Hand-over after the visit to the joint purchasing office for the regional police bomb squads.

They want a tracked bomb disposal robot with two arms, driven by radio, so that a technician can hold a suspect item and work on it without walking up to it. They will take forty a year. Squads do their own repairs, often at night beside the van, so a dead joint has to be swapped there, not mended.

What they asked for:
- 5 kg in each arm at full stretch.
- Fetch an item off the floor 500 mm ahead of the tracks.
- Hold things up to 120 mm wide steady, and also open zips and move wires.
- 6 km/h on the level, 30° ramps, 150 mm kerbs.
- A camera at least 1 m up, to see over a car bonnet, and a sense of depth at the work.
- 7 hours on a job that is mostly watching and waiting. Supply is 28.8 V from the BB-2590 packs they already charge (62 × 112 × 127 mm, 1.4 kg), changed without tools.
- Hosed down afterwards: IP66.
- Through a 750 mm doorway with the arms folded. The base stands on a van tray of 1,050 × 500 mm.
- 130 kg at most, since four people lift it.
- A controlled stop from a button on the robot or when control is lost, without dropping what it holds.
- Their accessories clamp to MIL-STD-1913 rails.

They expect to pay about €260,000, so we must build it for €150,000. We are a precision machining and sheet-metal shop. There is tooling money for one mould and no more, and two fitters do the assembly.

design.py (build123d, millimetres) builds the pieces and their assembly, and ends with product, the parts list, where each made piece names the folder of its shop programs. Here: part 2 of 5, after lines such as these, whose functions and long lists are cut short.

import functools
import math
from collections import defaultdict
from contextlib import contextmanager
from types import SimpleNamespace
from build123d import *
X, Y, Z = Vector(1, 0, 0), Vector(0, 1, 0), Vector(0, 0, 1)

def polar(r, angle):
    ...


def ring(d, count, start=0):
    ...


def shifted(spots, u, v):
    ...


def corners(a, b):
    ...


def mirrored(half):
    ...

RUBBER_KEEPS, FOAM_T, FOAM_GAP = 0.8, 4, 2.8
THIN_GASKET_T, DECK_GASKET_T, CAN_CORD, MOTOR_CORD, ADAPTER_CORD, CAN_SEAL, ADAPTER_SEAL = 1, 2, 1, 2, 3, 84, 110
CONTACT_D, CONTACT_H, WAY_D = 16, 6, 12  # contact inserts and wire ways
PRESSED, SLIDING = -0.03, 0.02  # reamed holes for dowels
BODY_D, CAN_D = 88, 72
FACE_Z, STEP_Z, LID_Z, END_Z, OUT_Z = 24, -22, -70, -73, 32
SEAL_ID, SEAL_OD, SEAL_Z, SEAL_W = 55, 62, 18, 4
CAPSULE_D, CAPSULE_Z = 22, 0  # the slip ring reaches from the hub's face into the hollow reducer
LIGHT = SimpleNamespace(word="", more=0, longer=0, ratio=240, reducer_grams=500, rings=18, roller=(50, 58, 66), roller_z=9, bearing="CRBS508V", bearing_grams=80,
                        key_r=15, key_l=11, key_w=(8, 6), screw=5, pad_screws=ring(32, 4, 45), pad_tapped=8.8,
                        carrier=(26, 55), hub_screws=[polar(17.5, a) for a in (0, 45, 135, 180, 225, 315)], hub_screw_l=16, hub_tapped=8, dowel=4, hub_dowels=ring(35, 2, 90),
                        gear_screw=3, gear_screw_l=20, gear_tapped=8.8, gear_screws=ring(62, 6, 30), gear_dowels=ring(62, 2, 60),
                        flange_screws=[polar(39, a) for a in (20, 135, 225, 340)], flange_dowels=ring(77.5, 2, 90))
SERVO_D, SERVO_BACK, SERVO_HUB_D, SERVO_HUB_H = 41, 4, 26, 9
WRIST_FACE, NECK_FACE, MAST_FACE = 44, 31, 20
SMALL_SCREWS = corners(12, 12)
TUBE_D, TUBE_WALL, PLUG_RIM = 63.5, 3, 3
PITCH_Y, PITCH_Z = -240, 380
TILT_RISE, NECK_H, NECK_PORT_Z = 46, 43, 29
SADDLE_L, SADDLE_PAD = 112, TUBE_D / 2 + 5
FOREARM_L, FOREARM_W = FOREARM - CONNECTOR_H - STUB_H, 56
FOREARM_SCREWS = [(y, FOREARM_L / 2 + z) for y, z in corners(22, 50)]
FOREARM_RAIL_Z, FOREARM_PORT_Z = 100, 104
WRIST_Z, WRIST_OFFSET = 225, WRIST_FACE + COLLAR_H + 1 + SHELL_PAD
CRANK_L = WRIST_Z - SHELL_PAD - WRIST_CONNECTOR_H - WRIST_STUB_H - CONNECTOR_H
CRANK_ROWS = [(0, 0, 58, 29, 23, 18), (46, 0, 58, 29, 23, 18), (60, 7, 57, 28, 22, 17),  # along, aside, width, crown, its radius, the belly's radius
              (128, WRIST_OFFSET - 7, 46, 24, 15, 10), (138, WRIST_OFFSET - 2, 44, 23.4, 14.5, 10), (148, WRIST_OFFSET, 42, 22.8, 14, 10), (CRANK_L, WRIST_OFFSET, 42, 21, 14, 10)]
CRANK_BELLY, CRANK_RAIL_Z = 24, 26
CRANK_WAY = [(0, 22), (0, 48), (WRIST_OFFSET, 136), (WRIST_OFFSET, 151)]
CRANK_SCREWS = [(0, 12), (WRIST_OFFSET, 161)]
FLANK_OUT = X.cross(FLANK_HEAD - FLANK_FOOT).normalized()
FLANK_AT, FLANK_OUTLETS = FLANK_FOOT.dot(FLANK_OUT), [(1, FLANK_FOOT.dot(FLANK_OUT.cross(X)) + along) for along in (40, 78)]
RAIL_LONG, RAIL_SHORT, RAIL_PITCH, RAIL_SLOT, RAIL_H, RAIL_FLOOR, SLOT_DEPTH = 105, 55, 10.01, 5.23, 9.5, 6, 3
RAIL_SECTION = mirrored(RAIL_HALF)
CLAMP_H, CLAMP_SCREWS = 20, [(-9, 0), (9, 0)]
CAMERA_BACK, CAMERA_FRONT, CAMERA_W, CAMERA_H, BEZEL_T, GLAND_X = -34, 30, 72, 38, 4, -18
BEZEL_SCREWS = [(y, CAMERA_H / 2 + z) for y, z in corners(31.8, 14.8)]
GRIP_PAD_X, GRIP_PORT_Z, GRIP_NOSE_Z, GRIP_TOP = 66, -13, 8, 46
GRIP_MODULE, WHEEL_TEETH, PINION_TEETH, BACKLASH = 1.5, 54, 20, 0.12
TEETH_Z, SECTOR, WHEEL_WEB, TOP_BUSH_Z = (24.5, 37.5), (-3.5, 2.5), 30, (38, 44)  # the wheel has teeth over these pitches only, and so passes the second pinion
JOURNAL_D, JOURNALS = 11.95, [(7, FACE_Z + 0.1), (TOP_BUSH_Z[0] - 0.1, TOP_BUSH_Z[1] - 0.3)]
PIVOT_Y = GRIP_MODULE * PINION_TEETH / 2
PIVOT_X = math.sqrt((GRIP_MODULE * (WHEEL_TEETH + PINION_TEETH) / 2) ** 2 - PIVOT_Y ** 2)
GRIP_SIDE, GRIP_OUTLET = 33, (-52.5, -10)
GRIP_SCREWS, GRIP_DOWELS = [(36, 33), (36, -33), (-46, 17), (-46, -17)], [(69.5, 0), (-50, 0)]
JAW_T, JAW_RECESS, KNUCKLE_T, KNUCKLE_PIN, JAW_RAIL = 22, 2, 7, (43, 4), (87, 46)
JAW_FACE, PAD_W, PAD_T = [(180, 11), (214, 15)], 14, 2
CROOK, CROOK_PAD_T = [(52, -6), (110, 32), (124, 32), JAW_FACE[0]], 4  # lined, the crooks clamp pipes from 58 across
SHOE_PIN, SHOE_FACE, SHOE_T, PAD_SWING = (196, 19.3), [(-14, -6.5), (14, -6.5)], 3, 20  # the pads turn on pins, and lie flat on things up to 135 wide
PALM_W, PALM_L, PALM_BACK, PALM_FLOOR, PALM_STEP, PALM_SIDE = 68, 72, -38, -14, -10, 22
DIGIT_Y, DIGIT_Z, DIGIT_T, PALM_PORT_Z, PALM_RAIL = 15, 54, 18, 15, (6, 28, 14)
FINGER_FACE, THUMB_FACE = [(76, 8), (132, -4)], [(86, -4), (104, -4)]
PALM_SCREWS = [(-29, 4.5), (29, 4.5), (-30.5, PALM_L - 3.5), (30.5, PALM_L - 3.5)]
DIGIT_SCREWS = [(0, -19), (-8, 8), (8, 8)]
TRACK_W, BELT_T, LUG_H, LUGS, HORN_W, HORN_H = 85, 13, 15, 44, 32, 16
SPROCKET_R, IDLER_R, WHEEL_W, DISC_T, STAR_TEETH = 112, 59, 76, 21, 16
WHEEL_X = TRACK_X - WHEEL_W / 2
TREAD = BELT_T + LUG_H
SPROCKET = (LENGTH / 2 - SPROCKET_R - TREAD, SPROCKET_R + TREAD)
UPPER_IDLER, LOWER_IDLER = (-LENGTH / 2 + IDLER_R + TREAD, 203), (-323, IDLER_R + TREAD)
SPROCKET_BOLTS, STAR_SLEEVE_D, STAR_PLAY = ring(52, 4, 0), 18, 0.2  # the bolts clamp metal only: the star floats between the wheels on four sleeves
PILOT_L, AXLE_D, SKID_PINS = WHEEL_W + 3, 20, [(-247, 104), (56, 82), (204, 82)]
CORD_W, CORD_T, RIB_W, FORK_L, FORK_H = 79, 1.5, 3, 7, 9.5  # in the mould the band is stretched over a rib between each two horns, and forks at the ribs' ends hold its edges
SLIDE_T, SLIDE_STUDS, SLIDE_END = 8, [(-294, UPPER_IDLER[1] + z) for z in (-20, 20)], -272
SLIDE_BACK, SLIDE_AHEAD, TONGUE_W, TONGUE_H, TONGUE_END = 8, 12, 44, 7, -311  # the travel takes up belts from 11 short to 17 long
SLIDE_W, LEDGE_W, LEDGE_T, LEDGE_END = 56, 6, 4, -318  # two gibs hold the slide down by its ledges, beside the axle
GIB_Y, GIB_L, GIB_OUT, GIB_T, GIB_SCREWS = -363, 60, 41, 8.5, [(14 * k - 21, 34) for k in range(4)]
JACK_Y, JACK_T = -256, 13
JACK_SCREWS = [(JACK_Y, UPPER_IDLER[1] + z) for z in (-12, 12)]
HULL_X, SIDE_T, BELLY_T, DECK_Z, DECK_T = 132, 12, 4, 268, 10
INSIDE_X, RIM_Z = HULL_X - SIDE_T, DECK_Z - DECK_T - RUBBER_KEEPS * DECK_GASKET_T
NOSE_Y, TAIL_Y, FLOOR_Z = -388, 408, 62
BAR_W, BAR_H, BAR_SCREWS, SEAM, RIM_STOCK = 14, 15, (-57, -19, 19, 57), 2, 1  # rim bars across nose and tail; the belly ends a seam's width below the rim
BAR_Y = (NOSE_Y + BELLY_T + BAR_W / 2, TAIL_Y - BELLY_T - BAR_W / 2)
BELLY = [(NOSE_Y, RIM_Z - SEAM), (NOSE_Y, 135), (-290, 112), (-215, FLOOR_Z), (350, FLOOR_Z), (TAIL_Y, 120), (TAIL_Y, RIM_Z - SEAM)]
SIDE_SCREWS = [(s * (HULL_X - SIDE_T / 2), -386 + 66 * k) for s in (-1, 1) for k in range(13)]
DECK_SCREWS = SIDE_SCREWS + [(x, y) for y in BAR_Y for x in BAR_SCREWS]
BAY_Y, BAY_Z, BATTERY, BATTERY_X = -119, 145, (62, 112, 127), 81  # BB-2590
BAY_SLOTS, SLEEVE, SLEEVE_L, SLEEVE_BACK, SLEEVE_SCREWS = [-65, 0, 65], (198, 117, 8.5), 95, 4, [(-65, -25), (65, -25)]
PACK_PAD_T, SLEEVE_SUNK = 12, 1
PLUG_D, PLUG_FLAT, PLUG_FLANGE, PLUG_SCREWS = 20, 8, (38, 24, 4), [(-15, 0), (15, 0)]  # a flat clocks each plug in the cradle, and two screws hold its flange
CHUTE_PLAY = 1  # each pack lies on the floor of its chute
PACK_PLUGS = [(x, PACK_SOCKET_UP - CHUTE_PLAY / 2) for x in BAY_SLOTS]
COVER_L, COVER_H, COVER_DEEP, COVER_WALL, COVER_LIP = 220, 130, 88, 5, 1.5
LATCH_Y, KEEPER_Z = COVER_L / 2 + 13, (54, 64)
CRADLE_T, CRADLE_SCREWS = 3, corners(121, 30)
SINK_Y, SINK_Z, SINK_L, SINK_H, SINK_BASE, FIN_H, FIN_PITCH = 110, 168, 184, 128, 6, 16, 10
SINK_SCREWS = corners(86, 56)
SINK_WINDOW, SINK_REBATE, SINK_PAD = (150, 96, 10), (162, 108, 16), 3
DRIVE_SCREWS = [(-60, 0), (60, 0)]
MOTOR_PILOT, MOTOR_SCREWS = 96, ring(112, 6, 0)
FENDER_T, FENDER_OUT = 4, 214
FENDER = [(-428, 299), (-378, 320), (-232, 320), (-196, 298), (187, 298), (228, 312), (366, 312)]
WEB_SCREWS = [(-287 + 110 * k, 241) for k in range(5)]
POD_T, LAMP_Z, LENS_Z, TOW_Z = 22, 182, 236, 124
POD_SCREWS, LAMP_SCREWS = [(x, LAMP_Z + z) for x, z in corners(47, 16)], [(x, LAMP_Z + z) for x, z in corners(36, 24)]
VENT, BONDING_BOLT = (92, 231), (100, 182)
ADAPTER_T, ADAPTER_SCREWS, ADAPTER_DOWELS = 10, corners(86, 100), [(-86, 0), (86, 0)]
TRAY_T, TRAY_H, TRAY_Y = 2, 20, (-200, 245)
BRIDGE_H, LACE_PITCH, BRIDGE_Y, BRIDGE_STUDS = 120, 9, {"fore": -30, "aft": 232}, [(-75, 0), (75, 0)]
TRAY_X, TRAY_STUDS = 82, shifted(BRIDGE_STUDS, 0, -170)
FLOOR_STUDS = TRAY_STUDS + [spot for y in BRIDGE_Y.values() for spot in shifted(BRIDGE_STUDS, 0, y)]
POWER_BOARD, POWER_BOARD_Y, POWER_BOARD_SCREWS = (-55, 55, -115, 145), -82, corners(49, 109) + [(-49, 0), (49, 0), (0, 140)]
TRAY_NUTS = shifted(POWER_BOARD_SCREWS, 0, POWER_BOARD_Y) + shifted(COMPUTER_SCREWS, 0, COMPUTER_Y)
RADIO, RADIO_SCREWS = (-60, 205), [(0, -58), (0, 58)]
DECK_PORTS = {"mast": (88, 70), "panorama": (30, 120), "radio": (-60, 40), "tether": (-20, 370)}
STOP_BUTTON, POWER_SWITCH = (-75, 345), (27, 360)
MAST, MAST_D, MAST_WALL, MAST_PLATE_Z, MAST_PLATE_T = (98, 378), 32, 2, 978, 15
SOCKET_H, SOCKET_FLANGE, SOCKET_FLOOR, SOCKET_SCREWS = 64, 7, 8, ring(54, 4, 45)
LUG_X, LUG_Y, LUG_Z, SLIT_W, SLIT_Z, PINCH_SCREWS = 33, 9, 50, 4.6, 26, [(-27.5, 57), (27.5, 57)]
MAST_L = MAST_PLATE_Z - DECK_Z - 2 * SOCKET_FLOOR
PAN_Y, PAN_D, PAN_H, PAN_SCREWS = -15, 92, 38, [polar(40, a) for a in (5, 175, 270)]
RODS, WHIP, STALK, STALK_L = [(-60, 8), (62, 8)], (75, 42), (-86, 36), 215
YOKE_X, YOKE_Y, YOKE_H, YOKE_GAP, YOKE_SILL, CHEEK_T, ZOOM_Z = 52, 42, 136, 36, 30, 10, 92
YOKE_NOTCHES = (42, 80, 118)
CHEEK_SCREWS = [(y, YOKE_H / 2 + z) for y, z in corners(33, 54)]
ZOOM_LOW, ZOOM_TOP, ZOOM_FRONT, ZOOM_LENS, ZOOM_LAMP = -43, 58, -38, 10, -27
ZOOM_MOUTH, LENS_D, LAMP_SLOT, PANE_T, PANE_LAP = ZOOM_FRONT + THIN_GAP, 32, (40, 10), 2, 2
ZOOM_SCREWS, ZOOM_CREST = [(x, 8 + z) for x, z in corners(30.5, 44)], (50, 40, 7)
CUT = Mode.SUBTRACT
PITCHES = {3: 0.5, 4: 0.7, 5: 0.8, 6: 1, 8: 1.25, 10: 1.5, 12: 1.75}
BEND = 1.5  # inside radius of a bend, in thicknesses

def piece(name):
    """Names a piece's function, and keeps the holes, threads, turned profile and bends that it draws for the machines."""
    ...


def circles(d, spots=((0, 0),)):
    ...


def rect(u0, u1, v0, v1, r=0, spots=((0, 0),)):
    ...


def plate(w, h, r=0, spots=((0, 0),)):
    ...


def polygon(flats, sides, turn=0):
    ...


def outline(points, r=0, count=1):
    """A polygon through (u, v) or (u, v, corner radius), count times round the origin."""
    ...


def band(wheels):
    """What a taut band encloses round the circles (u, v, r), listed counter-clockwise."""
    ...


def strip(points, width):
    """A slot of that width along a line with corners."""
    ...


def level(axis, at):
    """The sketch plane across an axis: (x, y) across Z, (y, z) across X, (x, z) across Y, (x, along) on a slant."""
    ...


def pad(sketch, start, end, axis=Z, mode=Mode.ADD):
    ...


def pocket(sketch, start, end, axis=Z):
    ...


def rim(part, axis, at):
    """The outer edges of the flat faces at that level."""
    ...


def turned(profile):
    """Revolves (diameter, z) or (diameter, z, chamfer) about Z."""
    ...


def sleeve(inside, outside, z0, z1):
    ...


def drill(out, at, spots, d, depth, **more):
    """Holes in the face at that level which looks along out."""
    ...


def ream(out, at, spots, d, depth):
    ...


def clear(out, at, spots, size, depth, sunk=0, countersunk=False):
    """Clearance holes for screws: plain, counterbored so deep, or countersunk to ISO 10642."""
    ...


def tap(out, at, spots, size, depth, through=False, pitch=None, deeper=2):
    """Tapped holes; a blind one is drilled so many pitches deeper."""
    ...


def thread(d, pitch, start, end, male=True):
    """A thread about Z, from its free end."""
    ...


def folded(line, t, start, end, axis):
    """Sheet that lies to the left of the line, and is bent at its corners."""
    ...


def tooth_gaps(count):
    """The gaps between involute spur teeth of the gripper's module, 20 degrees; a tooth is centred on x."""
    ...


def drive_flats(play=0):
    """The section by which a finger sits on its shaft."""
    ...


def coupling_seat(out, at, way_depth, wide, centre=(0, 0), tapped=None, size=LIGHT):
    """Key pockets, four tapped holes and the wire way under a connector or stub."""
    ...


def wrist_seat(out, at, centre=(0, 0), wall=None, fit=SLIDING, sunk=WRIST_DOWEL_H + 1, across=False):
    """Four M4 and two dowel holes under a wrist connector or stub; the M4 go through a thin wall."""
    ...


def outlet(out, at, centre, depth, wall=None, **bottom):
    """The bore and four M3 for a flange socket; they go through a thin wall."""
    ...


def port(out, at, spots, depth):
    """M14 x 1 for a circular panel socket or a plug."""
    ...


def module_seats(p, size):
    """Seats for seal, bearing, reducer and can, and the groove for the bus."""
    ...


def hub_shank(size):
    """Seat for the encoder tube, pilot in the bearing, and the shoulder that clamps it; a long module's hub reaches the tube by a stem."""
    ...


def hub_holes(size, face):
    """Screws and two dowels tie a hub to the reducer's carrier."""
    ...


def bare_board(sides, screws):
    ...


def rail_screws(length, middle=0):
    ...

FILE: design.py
@piece("Neck")
def make_neck():
    with BuildPart() as p:
        pad(plate(36, 34, 5), 0, NECK_H)
        pad(plate(RAIL_SHORT, 34, 13), NECK_H - 6, NECK_H)
        drill(-Z, 0, [(0, 0)], 16, NECK_PORT_Z + 7, flat=True)
        clear(Z, NECK_H, SMALL_SCREWS, 3, NECK_H, sunk=NECK_H - 16)
        tap(Z, NECK_H, [(x, 0) for x in rail_screws(RAIL_SHORT)], 4, 5.2)
        port(Y, 17, [(0, NECK_PORT_Z - 2)], 13.5)
    return p.part


def rail_blank(length):
    with BuildPart() as p:
        pad(outline(RAIL_SECTION), -length / 2, length / 2, X)  # MIL-STD-1913
    return p.part


def rail(length):
    blank, slots = rail_blank(length), round((length - 5) / RAIL_PITCH)
    with BuildPart() as p:
        add(blank)
        pocket(plate(RAIL_SLOT, 24, spots=[(RAIL_PITCH * (k - (slots - 1) / 2), 0) for k in range(slots)]), RAIL_H, RAIL_H - SLOT_DEPTH)
        clear(Z, RAIL_FLOOR, [(x, 0) for x in rail_screws(length)], 4, RAIL_FLOOR)
    return p.part


@piece("Long rail")
def make_long_rail():
    return rail(RAIL_LONG)


@piece("Short rail")
def make_short_rail():
    return rail(RAIL_SHORT)


@piece("Camera case")
def make_camera_case():
    with BuildPart() as p:
        pad(rect(-CAMERA_W / 2, CAMERA_W / 2, 0, CAMERA_H, 4), CAMERA_BACK, CAMERA_FRONT, X)
        fillet(rim(p.part, X, CAMERA_BACK), 2)
        pocket(rect(-31, 31, 5, CAMERA_H - 5, 6.5), CAMERA_FRONT, CAMERA_BACK + 6, X)
        tap(X, CAMERA_FRONT, BEZEL_SCREWS, 3, 7)
        clear(-Z, 0, CLAMP_SCREWS, 3, 5)
        tap(Y, CAMERA_W / 2, [(GLAND_X, CAMERA_H / 2)], 10, 5, through=True, pitch=1)
    return p.part


@piece("Camera bezel")
def make_camera_bezel():
    with BuildPart() as p:
        pad(rect(-CAMERA_W / 2, CAMERA_W / 2, 0, CAMERA_H, 4), CAMERA_FRONT, CAMERA_FRONT + BEZEL_T, X)
        pocket(plate(54, 22, 4, [(0, CAMERA_H / 2)]), CAMERA_FRONT, CAMERA_FRONT + BEZEL_T, X)
        pocket(plate(58, 26, 6, [(0, CAMERA_H / 2)]), CAMERA_FRONT, CAMERA_FRONT + 2, X)
        clear(-X, CAMERA_FRONT, BEZEL_SCREWS, 3, BEZEL_T)
    return p.part


# ======== Arm links: z along the link, -x is its upper side
SADDLE_SCREWS = [(0, 14), (0, SADDLE_L - 14)]
SADDLE_SPARES, SADDLE_HOLES = ([spot for z in row for spot in shifted(corners(7, z), 0, SADDLE_L / 2)] for row in ((34, 50), (7, 21)))  # for accessories; the outer ones keep their screws


@piece("Rail saddle")
def make_rail_saddle():
    with BuildPart() as p:
        turned([(TUBE_D + 0.2, 0, 0.5), (77, 0, 1), (77, SADDLE_L, 1), (TUBE_D + 0.2, SADDLE_L, 0.5)])
        pad(rect(-14, SADDLE_PAD, -SADDLE_PAD, SADDLE_PAD), 0, SADDLE_L, mode=Mode.INTERSECT)
        tap(X, SADDLE_PAD, [(0, z) for z in rail_screws(RAIL_LONG, SADDLE_L / 2)], 4, 5, through=True)
        for out in (Y, -Y):
            tap(out, out.Y * SADDLE_PAD, SADDLE_SCREWS, 5, 5.1, through=True)
            tap(out, out.Y * SADDLE_PAD, SADDLE_SPARES + SADDLE_HOLES, 4, 6.3, through=True)
    return p.part


@piece("Forearm")
def make_forearm():
    half = FOREARM_W / 2
    with BuildPart() as p:
        pad(outline([(-24, -half, 0), (half, -half), (half, half), (-24, half, 0)], 12), 0, FOREARM_L)
        pocket(rect(-17, 17, 14, FOREARM_L - 14, 8.5) + rect(-23, 23, 46, FOREARM_L - 23, 8.5), -24, half - 6, X)
        coupling_seat(-Z, 0, 14, 1)
        coupling_seat(Z, FOREARM_L, 14, -1)
        tap(-X, -24, FOREARM_SCREWS, 5, 9)
        outlet(X, half, (0, FOREARM_PORT_Z), 6, wall=6)
        for out in (Y, -Y):
            tap(out, out.Y * half, [(0, 18), (0, FOREARM_L - 18)], 4, 6)  # for accessories
    return p.part


@piece("Forearm cover")
def make_forearm_cover():
    with BuildPart() as p:
        pad(rect(-FOREARM_W / 2, FOREARM_W / 2, 6, FOREARM_L - 3, 5), -29, -24, X)
        chamfer(rim(p.part, X, -29), 1)
        clear(-X, -29, FOREARM_SCREWS, 5, 5)
        tap(-X, -29, [(0, z) for z in rail_screws(RAIL_SHORT, FOREARM_RAIL_Z)], 4, 5, through=True)
        tap(-X, -29, [(0, 36)], 5, 5, through=True)
    return p.part


@piece("Cranked forearm")
def make_cranked_forearm():
    with BuildPart() as p:
        loft([level(Z, z) * outline([(-crown, y - w / 2, r), (CRANK_BELLY, y - w / 2), (CRANK_BELLY, y + w / 2), (-crown, y + w / 2, r)], belly) for z, y, w, crown, r, belly in CRANK_ROWS], ruled=True)
        pocket(strip(CRANK_WAY, 9), CRANK_BELLY, -6.5, X)
        coupling_seat(-Z, 0, 22, 1)
        drill(Z, CRANK_L, [(0, WRIST_OFFSET)], 10.5, CRANK_L - CRANK_WAY[-1][1], flat=True)
        tap(X, CRANK_BELLY, CRANK_SCREWS, 3, 7)
        tap(-X, -CRANK_ROWS[0][3], [(0, z) for z in rail_screws(RAIL_SHORT, CRANK_RAIL_Z)], 4, 6)
        wrist_seat(Z, CRANK_L, (0, WRIST_OFFSET), fit=PRESSED, sunk=6.5, across=True)
        for spot, depth in zip(FLANK_OUTLETS, (18, 15.5)):
            outlet(FLANK_OUT, FLANK_AT, spot, depth)
    return p.part


@piece("Wireway cover")
def make_wireway_cover():
    with BuildPart() as p:
        pad(strip([CRANK_SCREWS[0], *CRANK_WAY[1:3], CRANK_SCREWS[1]], 16), CRANK_BELLY, CRANK_BELLY + 2, X)
        clear(X, CRANK_BELLY + 2, CRANK_SCREWS, 3, 2)
    return p.part


# ======== Right hand
@piece("Hand palm")
def make_hand_palm():
    half, (rail_x, back, rail_z) = PALM_W / 2, PALM_RAIL
    with BuildPart() as p:
        pad(rect(-half, half, 0, PALM_L, 4), PALM_BACK, PALM_STEP, X)
        pad(outline(mirrored([(22, 0), (back, 14), (back, 30)]), 5), PALM_STEP, PALM_SIDE, X)
        fillet(rim(p.part, X, PALM_SIDE), 4)
        heel, toe = rail_z - 26, rail_z + 25
        pad(outline([(back, toe), (back - 6, toe), (back - 6, 30, 3.5), (0, 30, 0), (0, 0, 0), (back - 6, 0, 0), (back - 6, heel), (back, heel)], 2), PALM_STEP, rail_x + 10, X)
        pocket(rect(-29, 29, 9, PALM_L - 4, 6), PALM_BACK, PALM_FLOOR, X)
        drill(X, PALM_STEP, [(s * DIGIT_Y, DIGIT_Z) for s in (-1, 1)], 12.5, 4)
        clear(X, PALM_STEP, [(s * DIGIT_Y + y, DIGIT_Z + z) for s in (-1, 1) for y, z in DIGIT_SCREWS], 3, 4, countersunk=True)
        outlet(X, PALM_SIDE, (0, PALM_PORT_Z), PALM_SIDE - PALM_FLOOR)
        tap(-X, PALM_BACK, PALM_SCREWS, 3, 7)
        wrist_seat(-Z, 0, across=True)
        drill(-Z, 0, [(0, 0)], 11, PALM_PORT_Z - 2)
        tap(Y, back, [(rail_x, z) for z in rail_screws(RAIL_SHORT, rail_z)], 4, 6.5, through=True)
    return p.part


@piece("Palm cover")
def make_palm_cover():
    with BuildPart() as p:
        pad(rect(-PALM_W / 2, PALM_W / 2, 0, PALM_L, 4), PALM_BACK - 2, PALM_BACK, X)
        clear(-X, PALM_BACK - 2, PALM_SCREWS, 3, 2)
    return p.part


@piece("Hand finger")
def make_hand_finger():
    """Along +x from its shaft; +y is its back."""
    with BuildPart() as p:
        pad(outline([(-11, -11, 9), (14, -11), *FINGER_FACE, (154, -4, 3), (154, 7, 4), (134, 8), (78, 25), (10, 18), (-11, 10, 9)], 20), 0, DIGIT_T)
        fillet(rim(p.part, Z, 0) + rim(p.part, Z, DIGIT_T), 2)
        pocket(drive_flats(), 0, DIGIT_T)
        for spot, d in (((28, 7), 13), ((48, 11), 11), ((66, 14), 8)):
            drill(Z, DIGIT_T, [spot], d, DIGIT_T)
    return p.part


@piece("Hand thumb")
def make_hand_thumb():
    with BuildPart() as p:
        pad(outline([(-11, -11, 9), (12, -11), (44, 10), THUMB_FACE[0], (*THUMB_FACE[1], 3), (104, 7, 4), (88, 8), (44, 27), (8, 16), (-11, 10, 9)], 20), 0, DIGIT_T)
        fillet(rim(p.part, Z, 0) + rim(p.part, Z, DIGIT_T), 2)
        pocket(drive_flats(), 0, DIGIT_T)
        drill(Z, DIGIT_T, [(19, 6), (32, 13)], 8, DIGIT_T)
        pocket(strip([(103, DIGIT_T / 2), (108, DIGIT_T / 2)], 5), -5, 9, Y)  # notch for wires and zip pulls
    return p.part


def rubber_pad(length, thick=PAD_T):
    with BuildPart() as p:
        pad(plate(length, PAD_W, 2), 0, thick)
    return p.part


@piece("Finger pad")
def make_finger_pad():
    return rubber_pad(28)


@piece("Thumb pad")
def make_thumb_pad():
    return rubber_pad(11)


@piece("Crook pad")
def make_crook_pad():
    return rubber_pad(28, CROOK_PAD_T)


# ======== Left gripper
PIVOTS = [(PIVOT_X, PIVOT_Y), (PIVOT_X, -PIVOT_Y)]
MESH_ANGLE = math.degrees(math.atan2(PIVOT_Y, PIVOT_X))
WHEEL_PHASE = MESH_ANGLE * (1 + PINION_TEETH / WHEEL_TEETH) + 180 / WHEEL_TEETH


def palm_outline():
    return band([(0, 0, 46), (PIVOT_X, -PIVOT_Y, 21), (PIVOT_X, PIVOT_Y, 21), (0, 0, 46), (-24, 0, 33)])


@piece("Gripper housing")
def make_gripper_housing():
    with BuildSketch() as body:
        add(band([(0, 0, BODY_D / 2), (4 - GRIP_PAD_X, 21, 4), (4 - GRIP_PAD_X, -21, 4)]) + rect(-GRIP_PAD_X, -28, 0, GRIP_SIDE, 1.5))
        fillet(body.vertices().filter_by(lambda corner: abs(corner.Y - GRIP_SIDE) < 0.01).sort_by(Axis.X)[-1], 6.5)
    with BuildPart() as p:
        pad(palm_outline(), GRIP_NOSE_Z, FACE_Z)
        pad(body.sketch, STEP_Z, GRIP_NOSE_Z + 1)
        pad(rect(-GRIP_PAD_X, -50, -25, 25, 4), GRIP_PORT_Z - 22, STEP_Z)
        module_seats(p, LIGHT)
        ream(Z, FACE_Z, PIVOTS, 16, FACE_Z - GRIP_NOSE_Z)
        tap(Z, FACE_Z, GRIP_SCREWS, 3, 7.3)
        ream(Z, FACE_Z, GRIP_DOWELS, 4 + PRESSED, 5.5)
        coupling_seat(-X, -GRIP_PAD_X, 20, -1, (0, GRIP_PORT_Z))
        drill(-X, -GRIP_PAD_X, [(0, GRIP_PORT_Z + 4)], 10, 28)
        outlet(Y, GRIP_SIDE, GRIP_OUTLET, 12, flat=True)
        drill(Y, GRIP_SIDE, [GRIP_OUTLET], 8, GRIP_SIDE)
    return p.part


@piece("Gripper cover")
def make_gripper_cover():
    with BuildPart() as p:
        pad(palm_outline(), FACE_Z, GRIP_TOP)
        fillet(rim(p.part, Z, GRIP_TOP), 2)
        pocket(circles(86), FACE_Z, GRIP_TOP - 4)
        pocket(circles(35, PIVOTS) + circles(12, [(PIVOT_X - 10, 0)]), FACE_Z, TOP_BUSH_Z[0])  # open where the three gears' rooms meet
        pocket(circles(16, PIVOTS), TOP_BUSH_Z[0], TOP_BUSH_Z[1])  # each pinion's second bush
        ream(-Z, FACE_Z, GRIP_DOWELS, 4 + SLIDING, 6)
        clear(Z, GRIP_TOP, GRIP_SCREWS, 3, GRIP_TOP - FACE_Z, sunk=3.5)
        for x, wall in zip(rail_screws(RAIL_LONG, 14), (4, GRIP_TOP - TOP_BUSH_Z[0])):
            tap(Z, GRIP_TOP, [(x, 0)], 4, wall, through=True)
    return p.part


@piece("Gripper wheel")
def make_gripper_wheel():
    tip, (low, high) = GRIP_MODULE * (WHEEL_TEETH + 2), TEETH_Z
    with BuildSketch() as sector:
        add(circles(SEAL_ID + 1) + outline([(0, 0), *[polar(tip, 360 * pitches / WHEEL_TEETH) for pitches in SECTOR]]))
        fillet(sector.vertices().sort_by(Axis.X)[:2], 5.5)
    with BuildPart() as p:
        turned([(46, high), (46, WHEEL_WEB), (CAPSULE_D, WHEEL_WEB), *hub_shank(LIGHT), (SEAL_ID, low), (tip, low), (tip, high)])
        pocket(circles(tip + 2) - sector.sketch, low, high)
        pocket(tooth_gaps(WHEEL_TEETH), low, high)
        hub_holes(LIGHT, WHEEL_WEB)
    return p.part


def finger_pinion(flats_turn):
    """It runs in a bush on each side of its teeth. At peak grip the case-hardened flanks bear 1400 MPa, and the upper bush 30."""
    tip, end, (low, high), ((_, under), (over, top)) = GRIP_MODULE * (PINION_TEETH + 2), 0.2 - JAW_T - KNUCKLE_T, TEETH_Z, JOURNALS
    with BuildPart() as p:
        turned([(0, end), (JOURNAL_D, end, 0.5), (JOURNAL_D, under), (16, under), (16, low), (tip, low), (tip, high), (16, high), (16, over), (JOURNAL_D, over), (JOURNAL_D, top, 0.4), (0, top)])
        pocket(tooth_gaps(PINION_TEETH), low, high)
        pocket(circles(14) - drive_flats(0.06).rotate(Axis.Z, flats_turn), end, KNUCKLE_T)
        tap(-Z, end, [(0, 0)], 4, 10)
    return p.part


@piece("Driven pinion")
def make_driven_pinion():
    return finger_pinion(0)


@piece("Mirror pinion")
def make_mirror_pinion():
    return finger_pinion(-180 / PINION_TEETH)


@piece("Knuckle")
def make_knuckle():
    reach = math.hypot(*KNUCKLE_PIN)
    with BuildPart() as p:
        pad(band([(0, 0, 10), (*KNUCKLE_PIN, 11), (0.3 * reach, 15, 11)]), 0, KNUCKLE_T)
        pocket(drive_flats(), 0, KNUCKLE_T)
        ream(Z, KNUCKLE_T, [KNUCKLE_PIN], 5, KNUCKLE_T)
    return p.part


@piece("Pad shoe")
def make_pad_shoe():
    """Carries a pad astride the finger's tip. From its pin, +x is along the pad and +y toward the finger's back."""
    (start, face), (end, _) = SHOE_FACE
    with BuildPart() as p:
        pad(outline([*SHOE_FACE, (end, face + 2), (4.5, 4, 3), (-4.5, 4, 3), (start, face + 2)]), 0, JAW_T)
        pocket(rect(start - 1, end + 1, face + 2, 5), SHOE_T, JAW_T - SHOE_T)
        ream(Z, JAW_T, [(0, 0)], 4.05, JAW_T)
    return p.part


@piece("Gripper finger")
def make_gripper_finger():
    """Along +x from its shaft; +y is its back."""
    with BuildPart() as p:
        pad(outline([(-9, -9, 7), *CROOK, (*JAW_FACE[1], 3), (213, 25, 4), (182, 22), (120, JAW_RAIL[1]), (56, JAW_RAIL[1]), (34, 16), (-9, 9, 7)], 10), 0, JAW_T)
        fillet(rim(p.part, Z, 0) + rim(p.part, Z, JAW_T), 2)
        for face, floor in ((0, JAW_RECESS), (JAW_T, JAW_T - JAW_RECESS)):
            pocket(outline([(54, -0.5), (119, 42.5), (58, 42.5), (44, 22)], 2.7), face, floor)
        pocket(outline([(56, 4), (74, 16), (62, 40), (48, 22)], 3), 0, JAW_T)
        pocket(outline([(79, 19), (108, 39), (69, 39)], 3), 0, JAW_T)
        pocket(drive_flats(), 0, JAW_T)
        ream(Z, JAW_T, [KNUCKLE_PIN], 5, JAW_T)
        tap(Y, JAW_RAIL[1], [(x, JAW_T / 2) for x in rail_screws(RAIL_SHORT, JAW_RAIL[0])], 4, 5.2)
        pocket(outline([(158, 18.55), (158, 0), (222, 0), (222, 18.4), (195.8, 14.95), (179.5, 18.55, 8)]), 0, JAW_T)  # the shoe turns here; the neck of 4 that stays bends at 30 MPa
        for face, floor in ((0, SHOE_T + 0.2), (JAW_T, JAW_T - SHOE_T - 0.2)):
            pocket(rect(179.5, 222, 0, 40), face, floor)
        ream(Z, floor, [SHOE_PIN], 4, 2 * floor - JAW_T)
    return p.part


# ======== Hull: its plates are drawn in the robot's own coordinates
def hull_side(s):
    """Its screw holes are blind, and each opening has a rebate for its seal."""
    out, face, inside = X * s, s * HULL_X, s * INSIDE_X
    bay, sink, latches = [(BAY_Y, BAY_Z)], [(SINK_Y, SINK_Z)], [(BAY_Y - LATCH_Y, BAY_Z), (BAY_Y + LATCH_Y, BAY_Z)]
    gibs = [(GIB_Y + y, UPPER_IDLER[1] + up * z) for y, z in GIB_SCREWS for up in (-1, 1)]
    with BuildPart() as p:
        pad(outline([(NOSE_Y - 5, RIM_Z, 0), (NOSE_Y - 5, 128), (-345, FLOOR_Z - 5), (352, FLOOR_Z - 5), (TAIL_Y + 5, 118), (TAIL_Y + 5, RIM_Z, 0)], 14), inside, face, X)
        pocket(plate(SLEEVE[0] + 0.8, SLEEVE[1] + 0.6, SLEEVE[2], bay), face, inside, X)
        pocket(plate(COVER_L + 0.6, COVER_H + 0.6, 12, bay), face, face - s * (COVER_LIP + FOAM_GAP), X)
        pocket(plate(*SINK_WINDOW, sink), face, inside, X)
        pocket(plate(*SINK_REBATE, sink), face, face - s * FOAM_GAP, X)
        pocket(circles(MOTOR_PILOT, [SPROCKET]), face, inside, X)
        pocket(circles(MOTOR_PILOT + 5.4, [SPROCKET]), face, face - s * RUBBER_KEEPS * MOTOR_CORD, X)
        pocket(rect(NOSE_Y - 20, TONGUE_END + SLIDE_BACK + 1, -TONGUE_W / 2, TONGUE_W / 2, 6, [(0, UPPER_IDLER[1])]), face, face - s * (TONGUE_H + 0.3), X)  # guides the tension slide
        for sides in ((-304, -252, 128, 172), (-225, -13, 216, 234), (206, 250, 102, 234), (258, 392, 208, 236)):
            pocket(rect(*sides, 8), inside, inside + s * 8, X)
        tap(out, face, shifted(MOTOR_SCREWS, *SPROCKET), 6, 7.5)
        tap(out, face, [LOWER_IDLER, *SKID_PINS], 16, SIDE_T, through=True, pitch=1.5)
        tap(out, face, SLIDE_STUDS, 8, SIDE_T, through=True)
        tap(out, face, shifted(SINK_SCREWS, SINK_Y, SINK_Z) + JACK_SCREWS + WEB_SCREWS + latches, 5, 8.3)
        tap(out, face, gibs, 5, 8.7, deeper=1.5)
        tap(-out, inside, shifted(CRADLE_SCREWS, BAY_Y, BAY_Z), 5, 8.3)
        tap(Z, RIM_Z, [(x, y) for x, y in SIDE_SCREWS if x * s > 0], 5, 11)
    return p.part


@piece("Left hull side")
def make_left_hull_side():
    return hull_side(1)


@piece("Right hull side")
def make_right_hull_side():
    return hull_side(-1)


@piece("Rim bar")
def make_rim_bar():
    """Carries the deck's gasket and screws across nose and tail. The whole rim is faced after welding."""
    with BuildPart() as p:
        pad(plate(2 * INSIDE_X, BAR_W), -BAR_H, 0)
        pocket(plate(22, BAR_W), -BAR_H, 4 - BAR_H)  # clears the camera's grommet
        tap(Z, 0, [(x, 0) for x in BAR_SCREWS], 5, 10.2)
    return p.part


def foam(sketch, thick=FOAM_T):
    with BuildPart() as p:
        pad(sketch, 0, thick)
    return p.part


@piece("Cover gasket")
def make_cover_gasket():
    return foam(plate(COVER_L, COVER_H, 12) - plate(COVER_L - 12, COVER_H - 12, 9))


@piece("Sink gasket")
def make_sink_gasket():
    return foam(plate(*SINK_REBATE) - plate(*SINK_WINDOW))


def pod_groove():
    return outline(mirrored([(62, 144), (62, 206.5), (28, 253)]), 9) - outline(mirrored([(55, 151), (55, 204), (24.5, 246)]), 2)


@piece("Pod gasket")
def make_pod_gasket():
    return foam(pod_groove())

@piece("Belly")
def make_belly():
    with BuildPart() as p:
        folded(BELLY, BELLY_T, -INSIDE_X, INSIDE_X, X)
        for out, y in ((-Y, NOSE_Y), (Y, TAIL_Y)):
            clear(out, y, POD_SCREWS, 5, BELLY_T)
            drill(out, y, [(0, LAMP_Z), (0, LENS_Z)], WAY_D, BELLY_T)
        tap(-Y, NOSE_Y, [VENT], 20, BELLY_T, through=True, pitch=1.5)
        tap(-Y, NOSE_Y, [BONDING_BOLT], 8, BELLY_T, through=True)
    return p.part


def deck_outline():
    return rect(-HULL_X, HULL_X, NOSE_Y - 5, TAIL_Y + 5, 3)


@piece("Deck")
def make_deck():
    with BuildPart() as p:
        pad(deck_outline(), 0, DECK_T)
        for sides in ((-112, 112, -112, 15), (-36, 66, 25, 100), (-42, 112, 140, 270)):
            pocket(rect(*sides, 11), 0, 6)
        pocket(rect(-68, 68, -364, -124, 11), 0, 4)
        pocket(circles(40, [(0, PITCH_Y)]), 0, DECK_T)
        clear(Z, DECK_T, DECK_SCREWS, 5, DECK_T, sunk=4.5)
        tap(Z, DECK_T, shifted(ADAPTER_SCREWS, 0, PITCH_Y), 12, DECK_T, through=True, pitch=1)
        ream(Z, DECK_T, shifted(ADAPTER_DOWELS, 0, PITCH_Y), 10, DECK_T)
        tap(Z, DECK_T, shifted(SOCKET_SCREWS, *MAST) + shifted(RADIO_SCREWS, *RADIO), 5, 6.3)
        port(Z, DECK_T, DECK_PORTS.values(), DECK_T)
        tap(Z, DECK_T, [STOP_BUTTON, POWER_SWITCH], 22, DECK_T, through=True, pitch=1.5)
    return p.part


@piece("Deck gasket")
def make_deck_gasket():
    with BuildPart() as p:
        pad(deck_outline(), 0, DECK_GASKET_T)
        pocket(rect(-INSIDE_X, INSIDE_X, BAR_Y[0] + BAR_W / 2, BAR_Y[1] - BAR_W / 2, 2), 0, DECK_GASKET_T)
        clear(Z, DECK_GASKET_T, DECK_SCREWS, 5, DECK_GASKET_T)
    return p.part


def fender(side):
    with BuildPart() as p:
        folded(FENDER, FENDER_T, HULL_X, FENDER_OUT, X)
        nose = Plane((FENDER_OUT, *FENDER[0]), x_dir=X, z_dir=X.cross(Vector(0, *FENDER[1]) - Vector(0, *FENDER[0])))
        extrude(nose * outline([(-26, 0), (0, 0), (0, 36)]), FENDER_T, mode=CUT)
        for y in (-305, 297):
            pocket(plate(30, 100, 12, [(168, y)]), 280, 340)  # carrying handles
        if side < 0:
            mirror(about=Plane.YZ, mode=Mode.REPLACE)
    return p.part


@piece("Left fender")
def make_left_fender():
    return fender(1)


@piece("Right fender")
def make_right_fender():
    return fender(-1)


@piece("Fender web")
def make_fender_web():
    with BuildPart() as p:
        crest = [(*FENDER[-1], 0), *[(*corner, (BEND + hollow) * FENDER_T) for corner, hollow in zip(FENDER[-2:0:-1], (0, 1, 1, 0, 0))], (*FENDER[0], 0)]
        pad(outline([(-394, 268), (-394, 246), (-328, 246), (-314, 232), (330, 232), (FENDER[-1][0], 268), *crest], 6), 0, FENDER_T, X)
        clear(X, FENDER_T, WEB_SCREWS, 5, FENDER_T)
        drill(X, FENDER_T, [(-372, 296), (340, 292)], 16, FENDER_T)  # lashing eyes
    return p.part


@piece("Lamp pod")
def make_lamp_pod():
    """On the hull's end wall, z outward."""
    with BuildPart() as p:
        foot = [(14, TOW_Z - 24), (66, 140), (66, 208), (30, RIM_Z)]
        face = [(6.5, TOW_Z - 16), (52, 143), (52, 212), (20, RIM_Z - 3)]
        loft([level(Z, z) * outline(mirrored(half), 8) for z, half in ((0, foot), (POD_T, face))])
        pocket(pod_groove(), 0, FOAM_GAP)
        pocket(strip([(-15, LAMP_Z), (15, LAMP_Z)], 34), POD_T, POD_T - 16)
        pocket(circles(26, [(0, LENS_Z)]), POD_T, POD_T - 16)
        drill(Z, POD_T - 16, [(0, LAMP_Z), (0, LENS_Z)], WAY_D, POD_T - 16)
        tap(Z, POD_T, LAMP_SCREWS + shifted(ring(26, 4, 45), 0, TOW_Z + 4), 4, 8.5)
        tap(Z, POD_T, [(0, TOW_Z + 4)], 10, 14)  # for a towing eye
        tap(-Z, 0, POD_SCREWS, 5, 9.5)
    return p.part


@piece("Lamp bezel")
def make_lamp_bezel():
    with BuildPart() as p:
        pad(plate(86, 62, 6, [(0, LAMP_Z)]), 0, 3)
        pocket(circles(27, [(-15, LAMP_Z), (15, LAMP_Z)]), 0, 3)
        clear(Z, 3, LAMP_SCREWS, 4, 3)
    return p.part


def keepers():
    """The lugs on the battery cover's ends that the latches draw down."""
    return plate(COVER_L + 8, 30) - circles(21, corners(COVER_L / 2 + 10.5, 15))


@piece("Battery cover")
def make_battery_cover():
    with BuildPart() as p:
        pad(plate(COVER_L, COVER_H, 12), -COVER_LIP, COVER_DEEP)
        fillet(rim(p.part, Z, COVER_DEEP), 5)
        pad(keepers(), *KEEPER_Z)
        pad(plate(176, 50, 5), COVER_DEEP, COVER_DEEP + 2.5)
        chamfer(rim(p.part, Z, COVER_DEEP + 2.5), 1.5)
        pocket(plate(COVER_L - 2 * COVER_WALL, COVER_H - 2 * COVER_WALL, 10.5), -COVER_LIP, COVER_DEEP - 4)
    return p.part


@piece("Battery pad")
def make_battery_pad():
    return foam(plate(184, 24, 8), PACK_PAD_T)


@piece("Battery sleeve")
def make_battery_sleeve():
    """Three chutes that carry the packs past their middles and lead them on to their plugs; z outward."""
    chutes = [(x, 0) for x in BAY_SLOTS]
    with BuildPart() as p:
        pad(plate(*SLEEVE), -SLEEVE_BACK, SLEEVE_L)
        pocket(plate(BATTERY[0] + CHUTE_PLAY, BATTERY[1] + CHUTE_PLAY, 6, chutes), 0, SLEEVE_L)
        chamfer([edge for mouth in p.faces().sort_by(Axis.Z)[-1].inner_wires() for edge in mouth.edges()], 0.5)
        pocket(plate(PLUG_FLANGE[0] + 2, PLUG_FLANGE[1] + 2, PLUG_FLANGE[2], PACK_PLUGS), 0, -SLEEVE_BACK)
        pocket(circles(10, SLEEVE_SCREWS), 0, -SLEEVE_SUNK)
        clear(Z, -SLEEVE_SUNK, SLEEVE_SCREWS, 4, SLEEVE_BACK - SLEEVE_SUNK, countersunk=True)
    return p.part


def plug_section(play=0):
    return circles(PLUG_D + play) - rect(-PLUG_D, PLUG_D, PLUG_FLAT + play / 4, PLUG_D)


@piece("Battery cradle")
def make_battery_cradle():
    """Inside the hull's side, z outward."""
    back = BATTERY_X - SLEEVE_BACK - INSIDE_X
    with BuildPart() as p:
        folded(mirrored([(131, 0), (104, 0), (104, back)]), CRADLE_T, -42, 46, Y)
        clear(Z, 0, CRADLE_SCREWS, 5, CRADLE_T)
        for spot in PACK_PLUGS:
            pocket(Pos(*spot) * plug_section(0.2), back, back - CRADLE_T)
            tap(Z, back, shifted(PLUG_SCREWS, *spot), 3, CRADLE_T, through=True)
        tap(Z, back, SLEEVE_SCREWS, 4, CRADLE_T, through=True)
    return p.part


@piece("Heat sink")
def make_heat_sink():
    with BuildPart() as p:
        pad(plate(SINK_L, SINK_H, 5), 0, SINK_BASE)
        pad(plate(3, SINK_H, spots=[(FIN_PITCH * (k - 7.5), 0) for k in range(16)]), SINK_BASE, SINK_BASE + FIN_H)
        pad(plate(132, 84, 3), 0, -SINK_PAD)
        clear(Z, SINK_BASE, SINK_SCREWS, 5, SINK_BASE)
        tap(-Z, -SINK_PAD, DRIVE_SCREWS, 4, 6.1)
    return p.part


def hat(half, height):
    return [(-TRAY_X, 0), (-half, 0), (-half, height - TRAY_T), (half, height - TRAY_T), (half, 0), (TRAY_X, 0)]


@piece("Lacing bridge")
def make_lacing_bridge():
    """The hull's cables are tied to it."""
    with BuildPart() as p:
        folded(hat(64, BRIDGE_H), TRAY_T, -8, 8, Y)
        pocket(plate(3, 6, 1, [(LACE_PITCH * (k - 5.5), 0) for k in range(12)]), BRIDGE_H, BRIDGE_H - TRAY_T)
        drill(Z, TRAY_T, BRIDGE_STUDS, 4.8, TRAY_T)
    return p.part


@piece("Electronics tray")
def make_electronics_tray():
    with BuildPart() as p:
        folded(hat(58, TRAY_H), TRAY_T, *TRAY_Y, Y)
        drill(Z, TRAY_T, FLOOR_STUDS, 6.5, TRAY_T)  # over the flanges of the weld studs
        drill(Z, TRAY_H, TRAY_NUTS, 4.2, TRAY_T)  # for clinch nuts M3
    return p.part


@piece("Power board")
def make_power_board():
    return bare_board(POWER_BOARD, POWER_BOARD_SCREWS)


# ======== Running gear
def track_line(more):
    return band([(*SPROCKET, SPROCKET_R + more), (*UPPER_IDLER, IDLER_R + more), (*LOWER_IDLER, IDLER_R + more)])


def track_stations(phase):
    """Places on the cord line, evenly spaced from the back of the sprocket; their y points outward."""
    cord = track_line(BELT_T / 2).wire()
    start = cord.param_at_point((SPROCKET[0] + SPROCKET_R + BELT_T / 2, SPROCKET[1], 0))
    sense = math.copysign(1, cord.tangent_at(start).Y)
    shares = [(start + (k + phase) / LUGS) % 1 for k in range(LUGS)]
    return [Plane(cord.position_at(s), x_dir=cord.tangent_at(s) * -sense, z_dir=Z).location for s in shares]


def track_blocks(phase, root, tip, height):
    block = outline([(-root / 2, 0), (root / 2, 0), (tip / 2, height, 3), (-tip / 2, height, 3)]).face()
    return Sketch([place * block for place in track_stations(phase)])


def cord_band():
    return track_line((BELT_T + CORD_T) / 2) - track_line((BELT_T - CORD_T) / 2)


def mould_ribs(height):
    """The slits that the mould's ribs leave, so deep from the belt's inside."""
    rib = rect(-RIB_W / 2, RIB_W / 2, -BELT_T / 2 - 1, height - BELT_T / 2).face()
    return Sketch([place * rib for place in track_stations(0.5)])


@piece("Track")
def make_track():
    """Two staggered rows of lugs outside, one row of drive horns inside. It is moulded round an endless band of cords, which holds its pitch."""
    with BuildPart() as p:
        pad(track_line(BELT_T) - track_line(0), -TRACK_W / 2, TRACK_W / 2, X)
        pad(track_blocks(0, 32, 15, BELT_T / 2 + LUG_H), 0, TRACK_W / 2, X)
        pad(track_blocks(0.5, 32, 15, BELT_T / 2 + LUG_H), 0, -TRACK_W / 2, X)
        pad(track_blocks(0, 22, 9, -BELT_T / 2 - HORN_H), -HORN_W / 2, HORN_W / 2, X)
        pocket(cord_band(), -CORD_W / 2, CORD_W / 2, X)
        pocket(mould_ribs(BELT_T / 2), -TRACK_W / 2, TRACK_W / 2, X)
        for s in (-1, 1):
            pocket(mould_ribs(FORK_H), s * TRACK_W / 2, s * (TRACK_W / 2 - FORK_L), X)
    return p.part


@piece("Sprocket wheel")
def make_sprocket_wheel():
    with BuildPart() as p:
        pad(circles(2 * SPROCKET_R), 0, DISC_T)
        chamfer(rim(p.part, Z, DISC_T), 2)
        pocket(circles(196) - circles(72), DISC_T, DISC_T - 10)
        pocket(outline([polar(41, -17), polar(66, -19), polar(90, 0), polar(66, 19), polar(41, 17)], 4.5, 8), 0, DISC_T)
        pocket(outline([polar(73, 22.5), polar(97, 5), polar(96, 22.5), polar(97, 40)], 4.5, 8), 0, DISC_T)
        pocket(circles(26), 0, DISC_T)
        clear(Z, DISC_T, SPROCKET_BOLTS, 8, DISC_T)
    return p.part


@piece("Drive star")
def make_drive_star():
    thick, root = WHEEL_W - 2 * (DISC_T + STAR_PLAY), SPROCKET_R - HORN_H - 2
    with BuildPart() as p:
        pad(circles(2 * SPROCKET_R), 0, thick)
        pocket(outline([(root, -6.5, 5.5), (SPROCKET_R + 2, -13), (SPROCKET_R + 2, 13), (root, 6.5, 5.5)], 0, STAR_TEETH), 0, thick)
        pocket(circles(38, ring(124, 8)), 0, thick)
        pocket(circles(26), 0, thick)
        ream(Z, thick, SPROCKET_BOLTS, STAR_SLEEVE_D, thick)
    return p.part


@piece("Star sleeve")
def make_star_sleeve():
    """Takes a bolt's 20 kN from wheel to wheel, and drives the star with 1.6 MPa at 100 Nm."""
    outside, length = STAR_SLEEVE_D + 0.08, WHEEL_W - 2 * DISC_T
    with BuildPart() as p:
        turned([(8.5, 0), (outside, 0, 0.5), (outside, length, 0.5), (8.5, length)])
    return p.part


@piece("Idler")
def make_idler():
    d = 2 * IDLER_R
    with BuildPart() as p:
        seat = 41.97  # P7 for bearings 6004, still tight at 60 C
        half = [(38, 12), (seat, 12), (seat, 0, 0.5), (d, 0, 2), (d, DISC_T), (50, DISC_T)]
        turned(half + [(q[0], WHEEL_W - q[1], *q[2:]) for q in reversed(half)])
        pocket(outline([polar(27, -17), polar(37, -15), polar(50, 0), polar(37, 15), polar(27, 17)], 2.7, 8), 0, WHEEL_W)
        pocket(outline([polar(39, 22.5), polar(54, 7), polar(54, 38)], 2.7, 8), 0, WHEEL_W)
    return p.part


def axle(size, shank, collar):
    end = collar + WHEEL_W + 0.1
    with BuildPart() as p:
        turned([(0, -shank), (size, -shank, 1), (size, -2.5), (size - 2.2, -2.5), (size - 2.2, 0), (26, 0), (26, collar), (AXLE_D - 0.02, collar), (AXLE_D - 0.02, end, 0.8), (0, end)])
        tap(Z, end, [(0, 0)], 8, 15)
        drill(X, AXLE_D / 2, [(0, end / 2)], 6, AXLE_D)  # for a tommy bar
        thread(size, 1.5, -shank, -2.5)
    return p.part


@piece("Axle")
def make_axle():
    return axle(16, SIDE_T, WHEEL_X - HULL_X)


@piece("Tension axle")
def make_tension_axle():
    return axle(20, SLIDE_T + TONGUE_H, WHEEL_X - HULL_X - SLIDE_T)


@piece("Axle cap")
def make_axle_cap():
    with BuildPart() as p:
        turned([(8.5, 0), (26, 0), (26, 2.5, 1), (8.5, 2.5)])
    return p.part


@piece("Tension slide")
def make_tension_slide():
    y, z = UPPER_IDLER
    with BuildPart() as p:
        pad(rect(y - 19, SLIDE_END, z - SLIDE_W / 2, z + SLIDE_W / 2, 6), 0, SLIDE_T, X)
        pocket(rect(y - 30, LEDGE_END, -LEDGE_W, LEDGE_W, 5, [(0, z - SLIDE_W / 2), (0, z + SLIDE_W / 2)]), SLIDE_T, LEDGE_T, X)
        pad(rect(y - 19, TONGUE_END, z - TONGUE_W / 2 + 0.05, z + TONGUE_W / 2 - 0.05, 6), 0, -TONGUE_H, X)
        for u, v in SLIDE_STUDS:
            pocket(strip([(u - SLIDE_BACK, v), (u + SLIDE_AHEAD, v)], 9), 0, SLIDE_T, X)
        tap(X, SLIDE_T, [UPPER_IDLER], 20, SLIDE_T + TONGUE_H, through=True, pitch=1.5)
    return p.part


@piece("Slide gib")
def make_slide_gib():
    """From the slide's middle line."""
    with BuildPart() as p:
        pad(rect(-GIB_L / 2, GIB_L / 2, SLIDE_W / 2 - LEDGE_W + 0.5, GIB_OUT, 2), 0, GIB_T)
        pocket(plate(GIB_L, SLIDE_W + 1), 0, LEDGE_T + 0.1)
        clear(Z, GIB_T, GIB_SCREWS, 5, GIB_T, countersunk=True)
    return p.part


@piece("Jack block")
def make_jack_block():
    with BuildPart() as p:
        pad(plate(16, 36, 3), 0, JACK_T)
        clear(Z, JACK_T, [(0, -12), (0, 12)], 5, JACK_T)
        tap(X, 8, [(0, 5)], 6, 16, through=True)
    return p.part


@piece("Skid rail")
def make_skid_rail():
    with BuildPart() as p:
        pad(outline([(-262, 119), (-262, 60), (-240, TREAD), (18, TREAD), (64, 66), (219, 66), (219, 97), (42, 97), (2, 58), (-222, 58), (-232, 72), (-232, 119)], 13), 0, WHEEL_W, X)
        pocket(rect(DISC_T, WHEEL_W - DISC_T, -270, 70), TREAD, TREAD + HORN_H + 4)  # the horns pass here
        ream(X, WHEEL_W, SKID_PINS[:1], AXLE_D, WHEEL_W)
        for y, z in SKID_PINS[1:]:
            pocket(strip([(y - 1.5, z), (y + 1.5, z)], AXLE_D + 0.2), 0, WHEEL_W, X)  # acetal grows more than the hull
    return p.part


# ======== Mast
@piece("Mast tube")
def make_mast_tube():
    with BuildPart() as p:
        sleeve(MAST_D - 2 * MAST_WALL, MAST_D, 0, MAST_L)
    return p.part


@piece("Mast socket")
def make_mast_socket():
    """Slit on both sides; two screws draw its lugs together round the tube."""
    bore = MAST_D + 0.1
    with BuildPart() as p:
        turned([(22, 0), (64, 0), (64, SOCKET_FLANGE), (40, SOCKET_FLANGE), (40, LUG_Z), (44, LUG_Z), (44, SOCKET_H), (bore, SOCKET_H, 0.8), (bore, SOCKET_FLOOR), (22, SOCKET_FLOOR)])
        pad(plate(2 * LUG_X, 2 * LUG_Y, 1) - circles(40), LUG_Z, SOCKET_H)
        fillet(p.edges(Select.NEW).filter_by(Axis.Z), 3.2)
        clear(-Z, 0, SOCKET_SCREWS, 5, SOCKET_FLANGE)
        pocket(strip([(0, SLIT_Z), (0, SOCKET_H + SLIT_W)], SLIT_W), -LUG_X, LUG_X, X)
        clear(-Y, -LUG_Y, PINCH_SCREWS, 5, LUG_Y - SLIT_W / 2)
        tap(Y, LUG_Y, PINCH_SCREWS, 5, LUG_Y - SLIT_W / 2, through=True)
    return p.part


@piece("Mast plate")
def make_mast_plate():
    with BuildPart() as p:
        pad(band([(0, PAN_Y, 50), (*RODS[1], 14), (*WHIP, 12), (*STALK, 13)]), 0, MAST_PLATE_T)
        chamfer(rim(p.part, Z, MAST_PLATE_T), 1)
        tap(Z, MAST_PLATE_T, SOCKET_SCREWS, 5, MAST_PLATE_T, through=True)
        clear(Z, MAST_PLATE_T, shifted(PAN_SCREWS, 0, PAN_Y), 4, MAST_PLATE_T)
        tap(Z, MAST_PLATE_T, [*RODS, WHIP, STALK], 12, MAST_PLATE_T, through=True, pitch=1)
    return p.part


@piece("Camera stalk")
def make_camera_stalk():
    with BuildPart() as p:
        turned([(0, -14), (12, -14, 0.8), (12, -2.5), (10.4, -2.5), (10.4, 0), (18, 0), (18, STALK_L, 0.5), (0, STALK_L)])
        tap(Z, STALK_L, [(0, 0)], 6, 10)
        thread(12, 1, -14, -2.5)
    return p.part


@piece("Pan base")
def make_pan_base():
    seat = PAN_H - MAST_FACE + SERVO_BACK
    with BuildPart() as p:
        turned([(68, 0), (PAN_D, 0), (PAN_D, PAN_H, 1.5), (SERVO_D, PAN_H, 0.4), (SERVO_D, seat), (38, seat), (38, 19), (68, 19)])
        tap(-Z, 0, PAN_SCREWS, 4, 7)
        for out in (X, -X):
            clear(out, out.X * PAN_D / 2, [(0, PAN_H - 10)], 4, 25.7, sunk=23)
        drill(Y, PAN_D / 2, [(0, 10)], 16, 2, flat=True)
        tap(Y, PAN_D / 2 - 2, [(0, 10)], 10, 10.5, through=True, pitch=1)
    return p.part


def yoke_outline():
    return outline([(-YOKE_Y, 0, 4), (YOKE_Y, 0, 4), (YOKE_Y, YOKE_H), (-YOKE_Y, YOKE_H)], 12)


@piece("Camera yoke")
def make_camera_yoke():
    with BuildPart() as p:
        pad(yoke_outline(), -YOKE_X, YOKE_X, X)
        pocket(rect(-YOKE_GAP, YOKE_GAP, YOKE_SILL, YOKE_H + 10, 6.5), -YOKE_Y, YOKE_Y, Y)
        pocket(circles(SERVO_D, [(0, ZOOM_Z)]), YOKE_GAP, YOKE_X, X)
        ream(-X, -YOKE_X, [(0, ZOOM_Z)], 12, YOKE_X - YOKE_GAP)
        pocket(circles(SERVO_HUB_D), 0, 8)
        drill(-Z, 8, [(0, 0)], WAY_D, 16, flat=True)
        drill(X, YOKE_X, [(0, 18)], 10, YOKE_X)
        for out in (Y, -Y):
            clear(out, out.Y * YOKE_Y, [(0, 4)], 3, 29.2, sunk=24.5)
            clear(out, out.Y * YOKE_Y, [(YOKE_GAP + 10, ZOOM_Z)], 4, 21.7, sunk=19)
        for out in (X, -X):
            tap(out, out.X * YOKE_X, CHEEK_SCREWS, 3, 6)
            for z in YOKE_NOTCHES:
                pocket(strip([(out.X * (YOKE_X - 7), z), (out.X * (YOKE_X + 3), z)], 4.6), -YOKE_Y, 2.5 - YOKE_Y, Y)
    return p.part


def cheek_hollow():
    return rect(-26, 26, 8, YOKE_H - 14, 9)


def thin_gasket(sketch, screws):
    with BuildPart() as p:
        pad(sketch, 0, THIN_GASKET_T)
        clear(Z, THIN_GASKET_T, screws, 3, THIN_GASKET_T)
    return p.part


@piece("Cheek gasket")
def make_cheek_gasket():
    return thin_gasket(yoke_outline() - cheek_hollow(), CHEEK_SCREWS)


@piece("Yoke cheek")
def make_yoke_cheek():
    with BuildPart() as p:
        pad(yoke_outline(), 0, CHEEK_T)
        fillet(rim(p.part, Z, CHEEK_T), 3)
        pocket(cheek_hollow(), 0, CHEEK_T - 2)
        clear(Z, CHEEK_T, CHEEK_SCREWS, 3, CHEEK_T, sunk=5)
    return p.part


def zoom_hollow():
    return rect(-26, 26, ZOOM_LOW + 5, ZOOM_TOP - 5, 8.5)


def zoom_outline():
    half = YOKE_GAP - 1
    return rect(-half, half, ZOOM_LOW, ZOOM_TOP, 3) - circles(8, [(-half - 1, ZOOM_LENS - 6), (half + 1, ZOOM_LENS - 6)])


def lens_pane(more=0):
    return circles(LENS_D + 2 * more, [(0, ZOOM_LENS)])


def lamp_pane(more=0):
    return plate(LAMP_SLOT[0] + 2 * more, LAMP_SLOT[1] + 2 * more, 4 + more, [(0, ZOOM_LAMP)])


@piece("Zoom gasket")
def make_zoom_gasket():
    return thin_gasket(zoom_outline() - zoom_hollow(), ZOOM_SCREWS)


@piece("Zoom case")
def make_zoom_case():
    half = YOKE_GAP - 1
    with BuildPart() as p:
        pad(outline([(ZOOM_MOUTH, ZOOM_LOW, 0), (YOKE_Y, ZOOM_LOW), (YOKE_Y, ZOOM_TOP), (ZOOM_MOUTH, ZOOM_TOP, 0)], 12), -half, half, X)
        pad(plate(*ZOOM_CREST[:2], 6), ZOOM_TOP, ZOOM_TOP + ZOOM_CREST[2])
        pocket(zoom_hollow(), ZOOM_MOUTH, YOKE_Y - 8, Y)
        pocket(circles(SERVO_HUB_D), half, 26, X)
        ream(-X, -half, [(0, 0)], 16, 9)
        tap(-Y, ZOOM_MOUTH, ZOOM_SCREWS, 3, 7)
        clear(Y, YOKE_Y, [(half - 4, 0)], 3, 29.2, sunk=24.5)
        clear(-Y, ZOOM_MOUTH, [(half - 4, 0)], 3, 24.4, sunk=19.7)
        clear(Y, YOKE_Y, [(0, -5), (0, 25)], 3, 8)
    return p.part


@piece("Zoom face")
def make_zoom_face():
    with BuildPart() as p:
        pad(zoom_outline(), -YOKE_Y, ZOOM_FRONT, Y)
        chamfer(rim(p.part, Y, -YOKE_Y), 1)
        for pane in (lens_pane, lamp_pane):
            pocket(pane(), -YOKE_Y, ZOOM_FRONT, Y)
            pocket(pane(PANE_LAP + 0.2), -YOKE_Y, PANE_T - YOKE_Y, Y)
        clear(-Y, -YOKE_Y, ZOOM_SCREWS, 3, YOKE_Y + ZOOM_FRONT)
    return p.part


# ======== Bought parts, by their outsides
BOUGHT = {}


def bought(name, sold_as, material=None, finish=None, grams=None):
    BOUGHT[name] = {key: value for key, value in dict(bought=sold_as, material=material, finish=finish, grams=grams).items() if value}
    return piece(name)


def round_part(name, profile, *listing, threads=()):
    """A bought part that is a plain body of revolution."""
    @bought(name, *listing)
    def make():
        with BuildPart() as p:
            turned(profile)
            for one in threads:
                thread(*one)
        return p.part


def annulus(inside, outside, z0, z1):
    return [(inside, z0), (outside, z0), (outside, z1), (inside, z1)]


STANDARDS = {"Cap": "ISO4762", "Button": "ISO7380", "Flat": "ISO10642", "Set": "ISO4026"}
CAP_HEADS, BUTTON_HEADS = {3: 5.5, 4: 7, 5: 8.5, 6: 10, 8: 13, 10: 16}, {3: 5.7, 4: 7.6, 5: 9.5, 6: 10.5, 8: 14, 10: 17.5}


@functools.cache
def screw(kind, d, length):
    """Screws go in with threadlocker, and with sealant under the head where they pass a closed wall."""
    name, size = f"{kind} screw M{d}x{length}", f"{STANDARDS[kind]} M{d}x{length}"

    @bought(name, *((size + " 12.9", "alloy steel 42CrMo4", "zinc steel") if kind == "Cap" else (size, "stainless steel 304", "stainless steel")))
    def make():
        head = {"Cap": [(d, 0), (CAP_HEADS[d], 0), (CAP_HEADS[d], d, d / 10)], "Button": [(d, 0), (BUTTON_HEADS[d], 0), (BUTTON_HEADS[d], 0.1 * d), (d, 0.55 * d)],
                "Flat": [(d, -0.62 * d), (2.24 * d, 0)], "Set": [(d, 0)]}[kind]
        top = head[-1][1]
        with BuildPart() as p:
            turned([(0, -length), (d, -length, 0.12 * d), *head, (0, top)])
            pocket(polygon(d * (0.8 if kind == "Cap" else 0.55), 6), top, top - 0.4 * d)
        return p.part
    return name


def lock_nut(d, flats, threaded, height):
    @bought(f"Lock nut M{d}", f"ISO10511 M{d}", "stainless steel 304", "stainless steel")
    def make():
        with BuildPart() as p:
            turned([(d, 0), (0.94 * flats, 0), (0.94 * flats, threaded), (0.8 * flats, height), (d, height)])
            pad(polygon(flats, 6) - circles(d), 0, threaded)
        return p.part


lock_nut(4, 7, 3.2, 5)
lock_nut(8, 13, 6.8, 9.2)
round_part("Washer M8", annulus(8.4, 16, 0, 1.6), "ISO7089 M8", "stainless steel 304", "stainless steel")
round_part("Washer M5", annulus(5.3, 10, 0, 1), "ISO7089 M5", "stainless steel 304", "stainless steel")
round_part("Cone point M5x10", [(0, 0.625), (1.25, 0.625), (5, 2.5), (5, 10.625, 0.4), (2.5, 10.625), (2.5, 8), (0, 8)], "set screw with cone point M5 x 10, ISO 4027", "alloy steel 42CrMo4", "blackened steel", 1.1,
           threads=[(5, PITCHES[5], 2.5, 10.625)])  # from the apex of its cone
round_part("Wide washer M4", annulus(4.3, 12, 0, 1), "wide washer 4.3 x 12 x 1, ISO 7093", "stainless steel 304", "blackened steel", 0.8)
round_part("Clinch nut", [(3, -0.9), (4.2, -0.9), (4.2, 0), (6.3, 0), (6.3, 1.5), (3, 1.5)], "CLINCH M3")
round_part("Weld stud", [(0, 0), (5.5, 0), (5.5, 0.8), (4, 0.8), (4, 10, 0.5), (0, 10)], "weld stud M4 x 10, ISO 13918", "aluminium 5052-H32", "aluminium", 0.4, threads=[(4, PITCHES[4], 10, 1.5)])
